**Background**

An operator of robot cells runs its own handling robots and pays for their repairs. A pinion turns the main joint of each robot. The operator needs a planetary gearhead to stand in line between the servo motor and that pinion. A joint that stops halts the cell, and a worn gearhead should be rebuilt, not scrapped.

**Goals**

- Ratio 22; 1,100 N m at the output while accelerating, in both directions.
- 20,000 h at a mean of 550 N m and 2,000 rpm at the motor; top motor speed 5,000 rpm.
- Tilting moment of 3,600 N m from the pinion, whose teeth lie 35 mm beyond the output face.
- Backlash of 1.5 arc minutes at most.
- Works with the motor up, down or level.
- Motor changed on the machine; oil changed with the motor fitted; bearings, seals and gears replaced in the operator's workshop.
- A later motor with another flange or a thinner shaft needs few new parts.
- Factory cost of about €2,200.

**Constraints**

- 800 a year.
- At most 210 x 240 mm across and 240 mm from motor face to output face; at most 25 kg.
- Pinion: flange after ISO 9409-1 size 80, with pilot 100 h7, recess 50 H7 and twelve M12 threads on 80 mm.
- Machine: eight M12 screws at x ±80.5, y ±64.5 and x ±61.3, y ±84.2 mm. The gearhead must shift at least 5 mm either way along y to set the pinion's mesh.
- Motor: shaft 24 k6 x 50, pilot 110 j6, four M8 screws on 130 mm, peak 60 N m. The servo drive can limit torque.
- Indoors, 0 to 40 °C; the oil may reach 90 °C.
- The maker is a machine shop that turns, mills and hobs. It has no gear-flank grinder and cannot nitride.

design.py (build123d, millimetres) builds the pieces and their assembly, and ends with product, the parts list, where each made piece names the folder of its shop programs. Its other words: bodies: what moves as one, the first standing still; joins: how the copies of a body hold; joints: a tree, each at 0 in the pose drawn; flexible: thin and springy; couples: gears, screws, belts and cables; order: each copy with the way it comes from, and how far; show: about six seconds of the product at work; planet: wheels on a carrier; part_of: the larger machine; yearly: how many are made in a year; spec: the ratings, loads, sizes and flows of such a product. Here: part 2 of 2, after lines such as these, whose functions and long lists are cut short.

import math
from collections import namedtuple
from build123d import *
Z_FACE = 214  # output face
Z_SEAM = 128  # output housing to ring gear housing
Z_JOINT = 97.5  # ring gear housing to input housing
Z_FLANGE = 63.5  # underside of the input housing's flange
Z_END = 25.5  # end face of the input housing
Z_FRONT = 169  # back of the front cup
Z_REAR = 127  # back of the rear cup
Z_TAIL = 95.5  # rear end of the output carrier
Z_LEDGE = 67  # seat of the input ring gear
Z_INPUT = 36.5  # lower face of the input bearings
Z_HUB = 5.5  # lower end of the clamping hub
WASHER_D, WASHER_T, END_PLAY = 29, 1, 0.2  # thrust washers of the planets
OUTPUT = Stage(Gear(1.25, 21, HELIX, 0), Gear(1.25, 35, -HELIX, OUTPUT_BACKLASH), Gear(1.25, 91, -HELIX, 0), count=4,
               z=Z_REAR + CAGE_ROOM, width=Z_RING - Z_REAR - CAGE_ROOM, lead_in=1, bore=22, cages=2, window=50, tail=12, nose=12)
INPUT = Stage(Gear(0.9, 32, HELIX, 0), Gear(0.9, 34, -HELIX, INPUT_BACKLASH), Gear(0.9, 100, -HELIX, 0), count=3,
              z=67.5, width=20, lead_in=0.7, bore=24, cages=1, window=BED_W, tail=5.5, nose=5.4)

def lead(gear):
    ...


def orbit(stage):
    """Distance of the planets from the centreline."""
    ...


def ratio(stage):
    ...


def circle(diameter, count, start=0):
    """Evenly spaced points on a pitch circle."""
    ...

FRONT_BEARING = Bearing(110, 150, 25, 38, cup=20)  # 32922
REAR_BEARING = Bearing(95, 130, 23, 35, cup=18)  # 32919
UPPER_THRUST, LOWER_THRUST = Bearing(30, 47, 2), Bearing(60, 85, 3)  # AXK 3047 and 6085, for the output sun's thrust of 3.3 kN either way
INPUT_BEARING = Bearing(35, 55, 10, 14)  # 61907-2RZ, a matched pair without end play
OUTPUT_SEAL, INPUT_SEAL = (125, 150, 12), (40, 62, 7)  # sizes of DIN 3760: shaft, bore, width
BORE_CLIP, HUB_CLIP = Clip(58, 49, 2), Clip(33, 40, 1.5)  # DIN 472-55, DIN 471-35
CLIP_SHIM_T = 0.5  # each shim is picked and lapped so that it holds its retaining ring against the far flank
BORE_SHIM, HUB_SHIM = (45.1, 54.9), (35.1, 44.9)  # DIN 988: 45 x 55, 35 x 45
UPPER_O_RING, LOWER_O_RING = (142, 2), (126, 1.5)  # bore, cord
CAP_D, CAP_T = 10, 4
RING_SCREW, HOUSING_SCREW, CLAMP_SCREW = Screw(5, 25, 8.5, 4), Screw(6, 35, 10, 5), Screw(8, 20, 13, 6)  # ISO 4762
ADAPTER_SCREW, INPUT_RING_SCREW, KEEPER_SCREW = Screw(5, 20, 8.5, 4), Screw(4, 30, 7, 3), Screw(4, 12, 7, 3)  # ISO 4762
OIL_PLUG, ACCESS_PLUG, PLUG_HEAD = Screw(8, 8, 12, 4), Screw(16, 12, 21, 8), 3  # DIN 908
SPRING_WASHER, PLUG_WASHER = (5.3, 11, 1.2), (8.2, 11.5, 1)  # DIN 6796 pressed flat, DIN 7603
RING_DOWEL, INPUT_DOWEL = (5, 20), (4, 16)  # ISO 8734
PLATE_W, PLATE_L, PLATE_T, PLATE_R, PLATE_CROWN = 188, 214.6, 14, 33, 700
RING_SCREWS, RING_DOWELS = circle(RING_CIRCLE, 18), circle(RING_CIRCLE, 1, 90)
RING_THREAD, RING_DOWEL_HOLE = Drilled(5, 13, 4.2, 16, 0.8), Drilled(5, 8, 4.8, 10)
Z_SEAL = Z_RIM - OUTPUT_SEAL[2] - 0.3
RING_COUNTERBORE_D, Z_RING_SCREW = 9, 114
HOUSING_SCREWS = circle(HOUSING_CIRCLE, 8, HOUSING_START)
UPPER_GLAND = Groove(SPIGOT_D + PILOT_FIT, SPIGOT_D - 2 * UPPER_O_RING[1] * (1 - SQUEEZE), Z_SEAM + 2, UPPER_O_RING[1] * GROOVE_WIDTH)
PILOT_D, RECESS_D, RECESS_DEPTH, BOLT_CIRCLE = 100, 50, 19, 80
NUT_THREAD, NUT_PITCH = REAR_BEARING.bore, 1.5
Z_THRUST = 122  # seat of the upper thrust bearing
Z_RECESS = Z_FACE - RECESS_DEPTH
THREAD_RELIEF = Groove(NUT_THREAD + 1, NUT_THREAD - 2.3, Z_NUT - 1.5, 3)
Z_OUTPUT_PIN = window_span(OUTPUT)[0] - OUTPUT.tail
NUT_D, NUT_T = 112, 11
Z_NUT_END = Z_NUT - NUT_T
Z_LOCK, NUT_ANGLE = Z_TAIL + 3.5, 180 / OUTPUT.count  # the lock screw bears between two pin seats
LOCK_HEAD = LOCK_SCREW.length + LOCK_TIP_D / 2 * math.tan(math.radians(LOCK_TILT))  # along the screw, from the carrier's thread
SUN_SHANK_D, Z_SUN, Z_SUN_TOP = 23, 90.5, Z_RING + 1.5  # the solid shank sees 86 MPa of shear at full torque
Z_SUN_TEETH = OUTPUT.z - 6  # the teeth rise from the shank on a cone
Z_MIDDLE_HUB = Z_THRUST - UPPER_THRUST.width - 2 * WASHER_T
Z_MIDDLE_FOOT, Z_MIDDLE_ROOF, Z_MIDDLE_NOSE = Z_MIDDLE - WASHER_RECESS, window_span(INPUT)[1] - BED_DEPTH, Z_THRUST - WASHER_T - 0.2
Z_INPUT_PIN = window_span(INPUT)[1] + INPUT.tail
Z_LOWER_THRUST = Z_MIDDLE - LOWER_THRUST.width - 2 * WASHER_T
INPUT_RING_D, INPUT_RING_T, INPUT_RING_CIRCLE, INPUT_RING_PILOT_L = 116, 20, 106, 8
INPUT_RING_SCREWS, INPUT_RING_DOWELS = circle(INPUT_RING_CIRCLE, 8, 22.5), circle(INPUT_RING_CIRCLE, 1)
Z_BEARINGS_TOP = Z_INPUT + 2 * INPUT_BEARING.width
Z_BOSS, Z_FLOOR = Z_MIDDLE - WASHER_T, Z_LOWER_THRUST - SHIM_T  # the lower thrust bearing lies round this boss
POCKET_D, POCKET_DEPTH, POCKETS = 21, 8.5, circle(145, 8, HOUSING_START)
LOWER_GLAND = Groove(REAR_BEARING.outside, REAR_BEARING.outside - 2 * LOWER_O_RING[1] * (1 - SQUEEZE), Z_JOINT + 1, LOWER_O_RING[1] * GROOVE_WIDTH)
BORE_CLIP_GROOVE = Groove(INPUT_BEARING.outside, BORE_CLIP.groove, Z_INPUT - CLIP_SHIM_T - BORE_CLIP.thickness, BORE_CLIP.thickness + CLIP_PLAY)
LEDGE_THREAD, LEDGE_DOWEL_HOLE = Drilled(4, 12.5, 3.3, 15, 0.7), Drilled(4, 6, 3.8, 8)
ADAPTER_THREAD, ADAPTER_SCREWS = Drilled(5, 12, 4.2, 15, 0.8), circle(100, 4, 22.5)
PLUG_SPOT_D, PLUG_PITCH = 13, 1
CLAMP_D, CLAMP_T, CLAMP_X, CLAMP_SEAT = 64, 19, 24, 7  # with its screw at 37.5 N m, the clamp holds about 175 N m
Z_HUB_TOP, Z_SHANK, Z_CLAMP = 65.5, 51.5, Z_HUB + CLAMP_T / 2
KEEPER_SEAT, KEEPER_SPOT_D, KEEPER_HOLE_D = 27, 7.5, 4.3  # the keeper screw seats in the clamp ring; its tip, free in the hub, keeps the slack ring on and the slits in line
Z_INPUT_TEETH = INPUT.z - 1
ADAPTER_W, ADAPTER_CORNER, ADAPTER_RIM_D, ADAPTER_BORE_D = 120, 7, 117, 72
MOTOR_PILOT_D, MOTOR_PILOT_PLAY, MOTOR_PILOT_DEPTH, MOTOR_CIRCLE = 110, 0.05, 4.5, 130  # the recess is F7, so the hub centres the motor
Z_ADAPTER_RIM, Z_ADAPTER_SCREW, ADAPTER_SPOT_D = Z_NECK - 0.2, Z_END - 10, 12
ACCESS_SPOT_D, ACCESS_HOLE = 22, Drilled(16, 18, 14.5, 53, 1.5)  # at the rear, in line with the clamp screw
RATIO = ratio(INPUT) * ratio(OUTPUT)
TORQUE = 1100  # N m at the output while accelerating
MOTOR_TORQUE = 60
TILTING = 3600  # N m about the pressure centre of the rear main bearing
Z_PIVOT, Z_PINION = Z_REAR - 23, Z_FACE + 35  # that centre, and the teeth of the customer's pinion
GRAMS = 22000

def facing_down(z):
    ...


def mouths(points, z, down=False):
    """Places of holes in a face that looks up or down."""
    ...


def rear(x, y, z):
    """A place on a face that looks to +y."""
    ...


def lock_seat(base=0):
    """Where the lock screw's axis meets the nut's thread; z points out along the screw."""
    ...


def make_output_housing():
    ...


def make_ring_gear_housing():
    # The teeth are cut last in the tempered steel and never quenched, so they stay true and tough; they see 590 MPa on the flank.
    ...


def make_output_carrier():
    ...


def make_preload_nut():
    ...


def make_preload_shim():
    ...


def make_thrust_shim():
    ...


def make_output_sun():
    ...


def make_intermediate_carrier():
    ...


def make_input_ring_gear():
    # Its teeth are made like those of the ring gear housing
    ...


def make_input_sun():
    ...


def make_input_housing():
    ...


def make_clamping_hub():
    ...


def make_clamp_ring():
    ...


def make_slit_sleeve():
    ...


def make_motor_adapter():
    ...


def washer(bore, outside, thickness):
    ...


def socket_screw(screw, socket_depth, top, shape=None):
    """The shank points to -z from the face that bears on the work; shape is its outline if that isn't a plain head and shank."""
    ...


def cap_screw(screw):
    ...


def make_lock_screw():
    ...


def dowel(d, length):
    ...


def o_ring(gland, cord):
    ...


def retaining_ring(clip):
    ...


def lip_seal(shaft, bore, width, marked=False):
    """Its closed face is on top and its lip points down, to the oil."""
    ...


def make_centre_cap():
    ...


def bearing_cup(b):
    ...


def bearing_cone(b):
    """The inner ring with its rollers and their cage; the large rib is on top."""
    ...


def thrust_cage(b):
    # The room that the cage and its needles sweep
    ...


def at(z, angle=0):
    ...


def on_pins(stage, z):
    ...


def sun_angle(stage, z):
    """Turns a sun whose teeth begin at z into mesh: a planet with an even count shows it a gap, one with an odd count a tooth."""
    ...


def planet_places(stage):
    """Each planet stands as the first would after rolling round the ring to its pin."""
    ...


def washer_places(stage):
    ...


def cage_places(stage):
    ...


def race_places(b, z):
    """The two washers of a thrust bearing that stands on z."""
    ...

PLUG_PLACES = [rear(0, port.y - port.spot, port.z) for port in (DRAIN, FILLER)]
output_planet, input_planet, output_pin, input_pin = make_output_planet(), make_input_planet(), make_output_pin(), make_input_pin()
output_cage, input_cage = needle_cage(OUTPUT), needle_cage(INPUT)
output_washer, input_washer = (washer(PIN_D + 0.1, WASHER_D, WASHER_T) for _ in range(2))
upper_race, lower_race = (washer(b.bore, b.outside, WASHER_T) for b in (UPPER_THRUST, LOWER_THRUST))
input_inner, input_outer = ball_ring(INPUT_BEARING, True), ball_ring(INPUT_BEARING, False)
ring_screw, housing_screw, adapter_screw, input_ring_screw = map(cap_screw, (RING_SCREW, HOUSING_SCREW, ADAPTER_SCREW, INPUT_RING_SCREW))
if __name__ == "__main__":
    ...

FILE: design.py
    spring_washer, plug_washer, oil_plug = washer(*SPRING_WASHER), washer(*PLUG_WASHER), socket_screw(OIL_PLUG, 3.5, PLUG_HEAD)
    assembly = Compound(children=[
        at(Z_SEAM) * make_output_housing(),  # Output housing-1
        at(Z_JOINT) * make_ring_gear_housing(),  # Ring gear housing-1
        at(Z_END) * make_input_housing(),  # Input housing-1
        at(0) * make_motor_adapter(),  # Motor adapter-1
        at(Z_LEDGE) * make_input_ring_gear(),  # Input ring gear-1
        at(Z_TAIL) * make_output_carrier(),  # Output carrier-1
        at(Z_NUT_END, NUT_ANGLE) * make_preload_nut(),  # Preload nut-1
        *[place * output_planet for place in planet_places(OUTPUT)],  # Output planet
        *[place * output_pin for place in on_pins(OUTPUT, Z_OUTPUT_PIN)],  # Output pin
        at(Z_SUN, sun_angle(OUTPUT, Z_SUN_TEETH)) * make_output_sun(),  # Output sun-1
        at(Z_MIDDLE_FOOT) * make_intermediate_carrier(),  # Intermediate carrier-1
        *[place * input_planet for place in planet_places(INPUT)],  # Input planet
        *[place * facing_down(0) * input_pin for place in on_pins(INPUT, Z_INPUT_PIN)],  # Input pin
        at(Z_SHANK, sun_angle(INPUT, Z_INPUT_TEETH)) * make_input_sun(),  # Input sun-1
        at(Z_HUB) * make_clamping_hub(),  # Clamping hub-1
        at(Z_HUB) * make_clamp_ring(),  # Clamp ring-1
        at(Z_HUB) * make_slit_sleeve(),  # Slit sleeve-1
        at(Z_FRONT) * bearing_cup(FRONT_BEARING),  # Front bearing cup-1
        at(Z_FRONT) * bearing_cone(FRONT_BEARING),  # Front bearing cone-1
        facing_down(Z_REAR) * bearing_cup(REAR_BEARING),  # Rear bearing cup-1
        facing_down(Z_REAR) * bearing_cone(REAR_BEARING),  # Rear bearing cone-1
        at(Z_REAR) * make_preload_shim(),  # Preload shim-1
        at(Z_FLOOR) * make_thrust_shim(),  # Thrust shim-1
        at(Z_MIDDLE_HUB + WASHER_T) * thrust_cage(UPPER_THRUST),  # Upper thrust cage-1
        at(Z_LOWER_THRUST + WASHER_T) * thrust_cage(LOWER_THRUST),  # Lower thrust cage-1
        *[place * upper_race for place in race_places(UPPER_THRUST, Z_MIDDLE_HUB)],  # Upper thrust washer
        *[place * lower_race for place in race_places(LOWER_THRUST, Z_LOWER_THRUST)],  # Lower thrust washer
        *[at(Z_INPUT + k * INPUT_BEARING.width) * input_inner for k in range(2)],  # Input bearing inner ring
        *[at(Z_INPUT + k * INPUT_BEARING.width) * input_outer for k in range(2)],  # Input bearing outer ring
        *[place * output_cage for place in cage_places(OUTPUT)],  # Output needle cage
        *[place * input_cage for place in cage_places(INPUT)],  # Input needle cage
        *[place * output_washer for place in washer_places(OUTPUT)],  # Output thrust washer
        *[place * input_washer for place in washer_places(INPUT)],  # Input thrust washer
        at(Z_INPUT - CLIP_SHIM_T) * washer(*BORE_SHIM, CLIP_SHIM_T),  # Input bearing shim-1
        at(Z_BEARINGS_TOP) * washer(*HUB_SHIM, CLIP_SHIM_T),  # Hub shim-1
        at(BORE_CLIP_GROOVE.z) * retaining_ring(BORE_CLIP),  # Input bearing circlip-1
        at(Z_BEARINGS_TOP + CLIP_SHIM_T) * retaining_ring(HUB_CLIP),  # Hub circlip-1
        at(Z_SEAL) * lip_seal(*OUTPUT_SEAL, marked=True),  # Output seal-1
        facing_down(Z_END + INPUT_SEAL[2]) * lip_seal(*INPUT_SEAL),  # Input seal-1
        at(Z_RECESS - CAP_T) * make_centre_cap(),  # Centre cap-1
        at(UPPER_GLAND.z + UPPER_GLAND.width / 2) * o_ring(UPPER_GLAND, UPPER_O_RING[1]),  # Upper O-ring-1
        at(LOWER_GLAND.z + LOWER_GLAND.width / 2) * o_ring(LOWER_GLAND, LOWER_O_RING[1]),  # Lower O-ring-1
        mouths(RING_DOWELS, Z_SEAM + RING_DOWEL_HOLE.depth, down=True)[0] * dowel(*RING_DOWEL),  # Ring dowel-1
        mouths(INPUT_RING_DOWELS, Z_LEDGE - LEDGE_DOWEL_HOLE.depth)[0] * dowel(*INPUT_DOWEL),  # Input ring dowel-1
        *[place * ring_screw for place in mouths(RING_SCREWS, Z_RING_SCREW, down=True)],  # Ring screw
        *[place * housing_screw for place in mouths(HOUSING_SCREWS, Z_FLANGE + POCKET_DEPTH, down=True)],  # Housing screw
        *[place * input_ring_screw for place in mouths(INPUT_RING_SCREWS, Z_LEDGE + INPUT_RING_T)],  # Input ring screw
        *[place * adapter_screw for place in mouths(ADAPTER_SCREWS, Z_ADAPTER_SCREW, down=True)],  # Adapter screw
        *[place * spring_washer for place in mouths(ADAPTER_SCREWS, Z_ADAPTER_SCREW)],  # Spring washer
        at(0, NUT_ANGLE) * lock_seat() * at(LOCK_HEAD) * make_lock_screw(),  # Lock screw-1
        rear(CLAMP_X, CLAMP_SEAT, Z_CLAMP) * cap_screw(CLAMP_SCREW),  # Clamp screw-1
        rear(0, KEEPER_SEAT, Z_CLAMP) * cap_screw(KEEPER_SCREW),  # Keeper screw-1
        *[place * plug_washer for place in PLUG_PLACES],  # Plug washer
        *[place * at(PLUG_WASHER[2]) * oil_plug for place in PLUG_PLACES],  # Oil plug
        rear(CLAMP_X, ADAPTER_W / 2 - PLUG_HEAD, Z_CLAMP) * socket_screw(ACCESS_PLUG, 7.5, PLUG_HEAD),  # Access plug-1
    ])


# ---- The product
def copies(name, count):
    return [f"{name}-{k + 1}" for k in range(count)]


def made(name, material, finish, **more):
    return {name: {"folder": name.lower().replace(" ", "_"), "material": material, "finish": finish, **more}}


def thread(male, d, pitch, start, end):
    return {"male": male, "d": d, "pitch": pitch, "from": [0, 0, start], "to": [0, 0, end]}


def bearing(name, bought, parts):
    return {f"{name} {part}": {"bought": bought, "material": "bearing steel 100Cr6", "finish": "steel", "grams": grams} for part, grams in parts.items()}


def hinge(name, on, x=0, y=0, z=0):
    return {"name": name, "type": "hinge", "on": on, "moves": name, "at": [x, y, z], "axis": [0, 0, 1]}


def put(names, way, travel=None, gear=None):
    """One step of the order; with a gear, the part is wound in along that gear's helix."""
    step = {"put": [names] if isinstance(names, str) else names, "from": list(way), "travel": travel}
    return {**step, "lead": lead(gear), "at": [0, 0, 0]} if gear else step


def planet_steps(name, stage, way):
    """Each planet, with its needles and washers held on a short dummy pin, slides into its window until the washers stop; then the pins come from that way."""
    steps = []
    for k, (x, y) in enumerate(circle(2, stage.count)):
        cages = [put(cage, UP, 2 * stage.width) for cage in copies(f"{name} needle cage", stage.count * stage.cages)[k::stage.count]]
        washers = copies(f"{name} thrust washer", 2 * stage.count)[k::stage.count]
        steps += [{"group": f"{name} planet set {k + 1}", "steps": [{"put": [f"{name} planet-{k + 1}"]}, *cages, put(washers[0], DOWN, 5), put(washers[1], UP, 5)]},
                  put(f"@{name} planet set {k + 1}", (x, y, 0), 50)]
    return steps + [put(copies(f"{name} pin", stage.count), way, 90)]


UP, DOWN, BEHIND = (0, 0, 1), (0, 0, -1), (0, 1, 0)
CHROMOLY = "alloy steel 42CrMo4"  # bought quenched and tempered
CASE_STEEL, PIN_STEEL, ALUMINIUM = "case-hardening steel 16MnCr5", "bearing steel 100Cr6", "aluminium 6061-T6"
RUBBER = {"material": "rubber FKM", "finish": "black rubber"}
SPRING = {"material": "spring steel", "finish": "blackened steel"}
HARD = {"material": PIN_STEEL, "finish": "steel"}
PLANETS = [(name, stage, carrier, k) for name, stage, carrier in (("Output", OUTPUT, "output"), ("Input", INPUT, "intermediate")) for k in range(stage.count)]

product = {
    "name": "Planetary servo gearhead, two helical stages, ratio 22",
    "yearly": 800,
    "part_of": "servo axis of a robot or machine tool",
    "pieces": {
        **made("Output housing", "ductile iron", "zinc steel"),
        **made("Ring gear housing", CHROMOLY, "#1a2a86 paint", inside="steel"),
        **made("Input housing", ALUMINIUM, "aluminium"),
        **made("Motor adapter", ALUMINIUM, "aluminium"),
        **made("Input ring gear", CHROMOLY, "steel"),
        **made("Output carrier", CHROMOLY, "steel", threads=[thread(True, NUT_THREAD, NUT_PITCH, 0, THREAD_RELIEF.z - Z_TAIL)]),
        **made("Preload nut", "steel C45", "steel", threads=[thread(False, NUT_THREAD, NUT_PITCH, 0, NUT_T)]),
        **made("Preload shim", "spring steel", "steel"),
        **made("Output planet", CASE_STEEL, "steel"),
        **made("Output pin", PIN_STEEL, "steel"),
        **made("Output sun", CASE_STEEL, "steel"),
        **made("Intermediate carrier", CHROMOLY, "steel"),
        **made("Thrust shim", "spring steel", "steel"),
        **made("Input planet", CASE_STEEL, "steel"),
        **made("Input pin", PIN_STEEL, "steel"),
        **made("Input sun", CASE_STEEL, "steel"),
        **made("Clamping hub", CHROMOLY, "steel"),
        **made("Clamp ring", CHROMOLY, "steel"),
        **made("Slit sleeve", "steel C45", "steel"),
        **bearing("Front bearing", "tapered roller bearing 32922 class P5, 110 x 150 x 25", {"cup": 440, "cone": 820}),
        **bearing("Rear bearing", "tapered roller bearing 32919 class P5, 95 x 130 x 23", {"cup": 300, "cone": 580}),
        **bearing("Input bearing", "deep groove ball bearing 61907-2RZ, 35 x 55 x 10, greased for life, matched back to back", {"inner ring": 39, "outer ring": 37}),
        **bearing("Upper thrust", "needle roller thrust bearing AXK3047 with two washers AS3047", {"cage": 8, "washer": 8}),
        **bearing("Lower thrust", "needle roller thrust bearing AXK6085 with two washers AS6085", {"cage": 33, "washer": 22}),
        "Output needle cage": {"bought": "needle roller bearing cage K16x22x16", **HARD, "grams": 14},
        "Input needle cage": {"bought": "needle roller bearing cage K16x24x20", **HARD, "grams": 22},
        "Output thrust washer": {"bought": "hardened thrust washer AS1629", **HARD, "grams": 3.5},
        "Input thrust washer": {"bought": "hardened thrust washer AS1629", **HARD, "grams": 3.5},
        "Input bearing shim": {"bought": "shim washer DIN 988 45x55x0.5", **SPRING, "grams": 3},
        "Hub shim": {"bought": "shim washer DIN 988 35x45x0.5", **SPRING, "grams": 2.4},
        "Input bearing circlip": {"bought": "retaining ring DIN 472 55x2", **SPRING, "grams": 9},
        "Hub circlip": {"bought": "retaining ring DIN 471 35x1.5", **SPRING, "flexible": True, "grams": 4},
        "Output seal": {"bought": "radial shaft seal AS-P 125x150x12 FKM, pressure lip for 1 bar at 230 rpm", **RUBBER, "grams": 95},
        "Input seal": {"bought": "radial shaft seal AS-P 40x62x7 FKM, pressure lip for 1 bar at 5000 rpm", **RUBBER, "grams": 18},
        "Centre cap": {"bought": "FKM sealing cap for a 10 mm hole, 4 high", **RUBBER, "grams": 1},
        "Upper O-ring": {"bought": "ORING 142x2", **RUBBER},
        "Lower O-ring": {"bought": "ORING 126x1.5", **RUBBER},
        "Ring dowel": {"bought": "hardened dowel pin ISO 8734 5x20", **HARD, "grams": 3},
        "Input ring dowel": {"bought": "hardened dowel pin ISO 8734 4x16", **HARD, "grams": 1.6},
        # The cap screws are class 12.9. All screws but the clamp screw and the plugs go in with threadlocker
        "Ring screw": {"bought": "ISO4762 M5x25", "finish": "zinc steel"},  # zinc flake
        "Housing screw": {"bought": "ISO4762 M6x35", "finish": "zinc steel"},  # zinc flake; tightened to 7 N m only, as the heads bear on aluminium
        "Input ring screw": {"bought": "ISO4762 M4x30"},
        "Adapter screw": {"bought": "ISO4762 M5x20"},
        "Spring washer": {"bought": "conical spring washer DIN 6796 5", **SPRING, "grams": 1},
        "Lock screw": {"bought": "ISO4026 M4x6 with brass tip"},
        "Clamp screw": {"bought": "ISO4762 M8x20"},
        "Keeper screw": {"bought": "ISO4762 M4x12"},
        "Plug washer": {"bought": "sealing washer DIN 7603 A8x11.5", "material": "copper", "finish": "copper", "grams": 0.5},
        "Oil plug": {"bought": "screw plug DIN 908 M8x1", "material": "mild steel S235", "finish": "zinc steel", "grams": 5,
                     "threads": [thread(True, OIL_PLUG.d, PLUG_PITCH, 0, -OIL_PLUG.length)]},
        "Access plug": {"bought": "screw plug DIN 908 M16x1.5", "material": "mild steel S235", "finish": "zinc steel", "grams": 22,
                        "threads": [thread(True, ACCESS_PLUG.d, ACCESS_HOLE.pitch, 0, -ACCESS_PLUG.length)]},
    },
    "bodies": {
        "housing": ["Output housing-1"],
        "output": ["Output carrier-1", "Front bearing cone-1", "Rear bearing cone-1", "Preload shim-1", "Preload nut-1", "Lock screw-1", "Centre cap-1",
                   "Upper thrust washer-2", *copies("Output pin", OUTPUT.count), *copies("Output thrust washer", 2 * OUTPUT.count)],
        "intermediate": ["Intermediate carrier-1", "Output sun-1", "Upper thrust washer-1", "Upper thrust cage-1", "Lower thrust washer-2",
                         *copies("Input pin", INPUT.count), *copies("Input thrust washer", 2 * INPUT.count)],
        "input": ["Clamping hub-1", "Input sun-1", "Clamp ring-1", "Clamp screw-1", "Keeper screw-1", "Slit sleeve-1", "Hub shim-1", "Hub circlip-1",
                  *copies("Input bearing inner ring", 2)],
        **{f"{name.lower()} planet {k + 1}": [f"{name} planet-{k + 1}", *copies(f"{name} needle cage", stage.count * stage.cages)[k::stage.count]]
           for name, stage, _, k in PLANETS},
    },
    "joins": [
        *[[copy, "Output carrier-1", "press"] for copy in (*copies("Output pin", OUTPUT.count), "Front bearing cone-1", "Rear bearing cone-1", "Centre cap-1")],
        *[[copy, "Intermediate carrier-1", "press"] for copy in ("Output sun-1", *copies("Input pin", INPUT.count))],
        # The hub is drawn as it is ground, before the sun swells it into the upper bearing
        *[[copy, "Clamping hub-1", "press"] for copy in ("Input sun-1", *copies("Input bearing inner ring", 2))],
        *[[copy, "Output housing-1", "press"] for copy in ("Front bearing cup-1", "Output seal-1", "Ring dowel-1", "Ring gear housing-1")],
        *[[copy, "Ring gear housing-1", "press"] for copy in ("Rear bearing cup-1", "Input housing-1")],
        *[[copy, "Input housing-1", "press"] for copy in ("Input seal-1", "Input ring dowel-1", "Input ring gear-1")],
        ["Input bearing circlip-1", "Input housing-1", "snap"],
        ["Hub circlip-1", "Clamping hub-1", "snap"],
        ["Clamp ring-1", "Clamping hub-1", "clamp"],
        ["Slit sleeve-1", "Clamping hub-1", "press"],  # only sprung in until the clamp squeezes it onto the motor shaft
    ],
    "joints": [
        hinge("input", "housing", z=Z_INPUT + INPUT_BEARING.width),
        hinge("output", "housing", z=Z_FRONT),
        hinge("intermediate", "output", z=Z_THRUST - WASHER_T),
        *[hinge(f"{name.lower()} planet {k + 1}", carrier, *circle(2 * orbit(stage), stage.count)[k], stage.z + stage.width / 2) for name, stage, carrier, k in PLANETS],
    ],
    "couples": [  # the intermediate joint and the planets are measured against the carrier that they ride in
        {"follows": "output", "drive": "input", "ratio": 1 / RATIO, "between": ["Input planet-1", "Input sun-1"], "planet": True},
        {"follows": "intermediate", "drive": "output", "ratio": ratio(OUTPUT) - 1, "between": ["Output sun-1", "Output planet-1"], "planet": True},
        *[{"follows": f"input planet {k}", "drive": "input", "ratio": (1 / ratio(INPUT) - 1) * INPUT.sun.teeth / INPUT.planet.teeth,
           "between": [f"Input planet-{k}", "Input sun-1"], "planet": True} for k in range(1, INPUT.count + 1)],
        *[{"follows": f"output planet {k}", "drive": "intermediate", "ratio": -OUTPUT.sun.teeth / OUTPUT.planet.teeth,
           "between": [f"Output planet-{k}", "Output sun-1"], "planet": True} for k in range(1, OUTPUT.count + 1)],
    ],
    "order": [
        {"put": ["Ring gear housing-1"]},
        put("Upper O-ring-1", UP, 35),
        {"group": "output housing", "steps": [{"put": ["Output housing-1"]}, put("Ring dowel-1", DOWN, 15)]},
        put("@output housing", UP, 45),
        put(copies("Ring screw", len(RING_SCREWS)), DOWN, 50),
        put("Front bearing cup-1", UP, 45),
        put("Rear bearing cup-1", DOWN, 30),
        {"group": "output carrier", "steps": [
            {"put": ["Output carrier-1"]},
            put("Front bearing cone-1", DOWN, 110),
            *planet_steps("Output", OUTPUT, DOWN)]},
        put("@output carrier", UP, 120, OUTPUT.ring),
        put("Preload shim-1", DOWN, 40),
        put("Rear bearing cone-1", DOWN, 40),
        put("Preload nut-1", DOWN, 15),
        put("Lock screw-1", Plane(at(0, NUT_ANGLE) * lock_seat()).z_dir, 35),
        put("Upper thrust washer-2", DOWN, 35),
        {"group": "intermediate carrier", "steps": [
            {"put": ["Intermediate carrier-1"]},
            put("Output sun-1", UP, 35),
            *planet_steps("Input", INPUT, UP),
            put("Upper thrust washer-1", UP, 55),
            put("Upper thrust cage-1", UP, 55)]},
        put("@intermediate carrier", DOWN, 80, OUTPUT.sun),
        put("Lower thrust washer-2", DOWN, 10),  # the thrust bearings' loose parts are stuck in place with grease
        {"group": "input housing", "steps": [
            {"put": ["Input housing-1"]},
            put("Thrust shim-1", UP, 55),
            put("Lower thrust washer-1", UP, 55),
            put("Lower thrust cage-1", UP, 55),
            put("Input ring dowel-1", UP, 45),
            put("Input ring gear-1", UP, 40),
            put(copies("Input ring screw", len(INPUT_RING_SCREWS)), UP, 45),
            put("Lower O-ring-1", UP, 10)]},
        put("@input housing", DOWN, 50, INPUT.ring),
        put(copies("Housing screw", len(HOUSING_SCREWS)), DOWN, 80),
        {"group": "input shaft", "steps": [
            {"put": ["Clamping hub-1"]},
            put(["Input bearing inner ring-1", "Input bearing outer ring-1"], UP, 50),
            put(["Input bearing inner ring-2", "Input bearing outer ring-2"], UP, 40),
            put("Hub shim-1", UP, 15),
            put("Hub circlip-1", UP, 15),
            put("Input sun-1", UP, 20)]},
        put("@input shaft", DOWN, 70, INPUT.sun),
        put("Input bearing shim-1", DOWN, 40),
        put("Input bearing circlip-1", DOWN, 40),
        put("Input seal-1", DOWN, 35),  # packed with grease behind and between its lips, which stand above the oil with the motor upward
        put("Slit sleeve-1", DOWN, 25),
        put("Clamp ring-1", DOWN, 25),
        put("Keeper screw-1", BEHIND, 25),
        put("Clamp screw-1", BEHIND, 50),
        put("Output seal-1", UP, 25),
        put("Centre cap-1", UP, 30),
        put("Plug washer-1", BEHIND, 10),
        put("Oil plug-1", BEHIND, 20),
        # The oil is metered in with the plugs upward: 240 cm3 for a gearhead that works level, 390 for one that works upright
        put("Plug washer-2", BEHIND, 10),  # after the fill of synthetic gear oil, ISO VG 220, which is no piece
        put("Oil plug-2", BEHIND, 20),
        put("Motor adapter-1", DOWN, 40),
        put(copies("Spring washer", len(ADAPTER_SCREWS)), DOWN, 30),
        put(copies("Adapter screw", len(ADAPTER_SCREWS)), DOWN, 45),
        put("Access plug-1", BEHIND, 25),
    ],
    "show": [
        {"move": {"input": 195 * RATIO}, "seconds": 2.5},
        {"move": {"input": 105 * RATIO}, "seconds": 1.5},
        {"move": {"input": 0}, "seconds": 2},
    ],
    "spec": {
        "size": [PLATE_W, PLATE_L, Z_FACE],
        "grams": GRAMS,
        "mates": [["Output carrier-1", f"PCD {BOLT_CIRCLE}"], ["Motor adapter-1", f"PCD {MOTOR_CIRCLE}"]],
        "work": [{"drive": "input", "by": "motor", "out": "output", "travel": 360 / RATIO, "newtons": 1000 * TORQUE, "rated": 1000 * MOTOR_TORQUE}],
        "loads": [{"joint": "output", "newton_metres": TORQUE},
                  {"on": "Output carrier-1", "newtons": 1000 * TILTING / (Z_PINION - Z_PIVOT), "way": [1, 0, 0], "at": [0, 0, Z_PINION]}],
    },
}
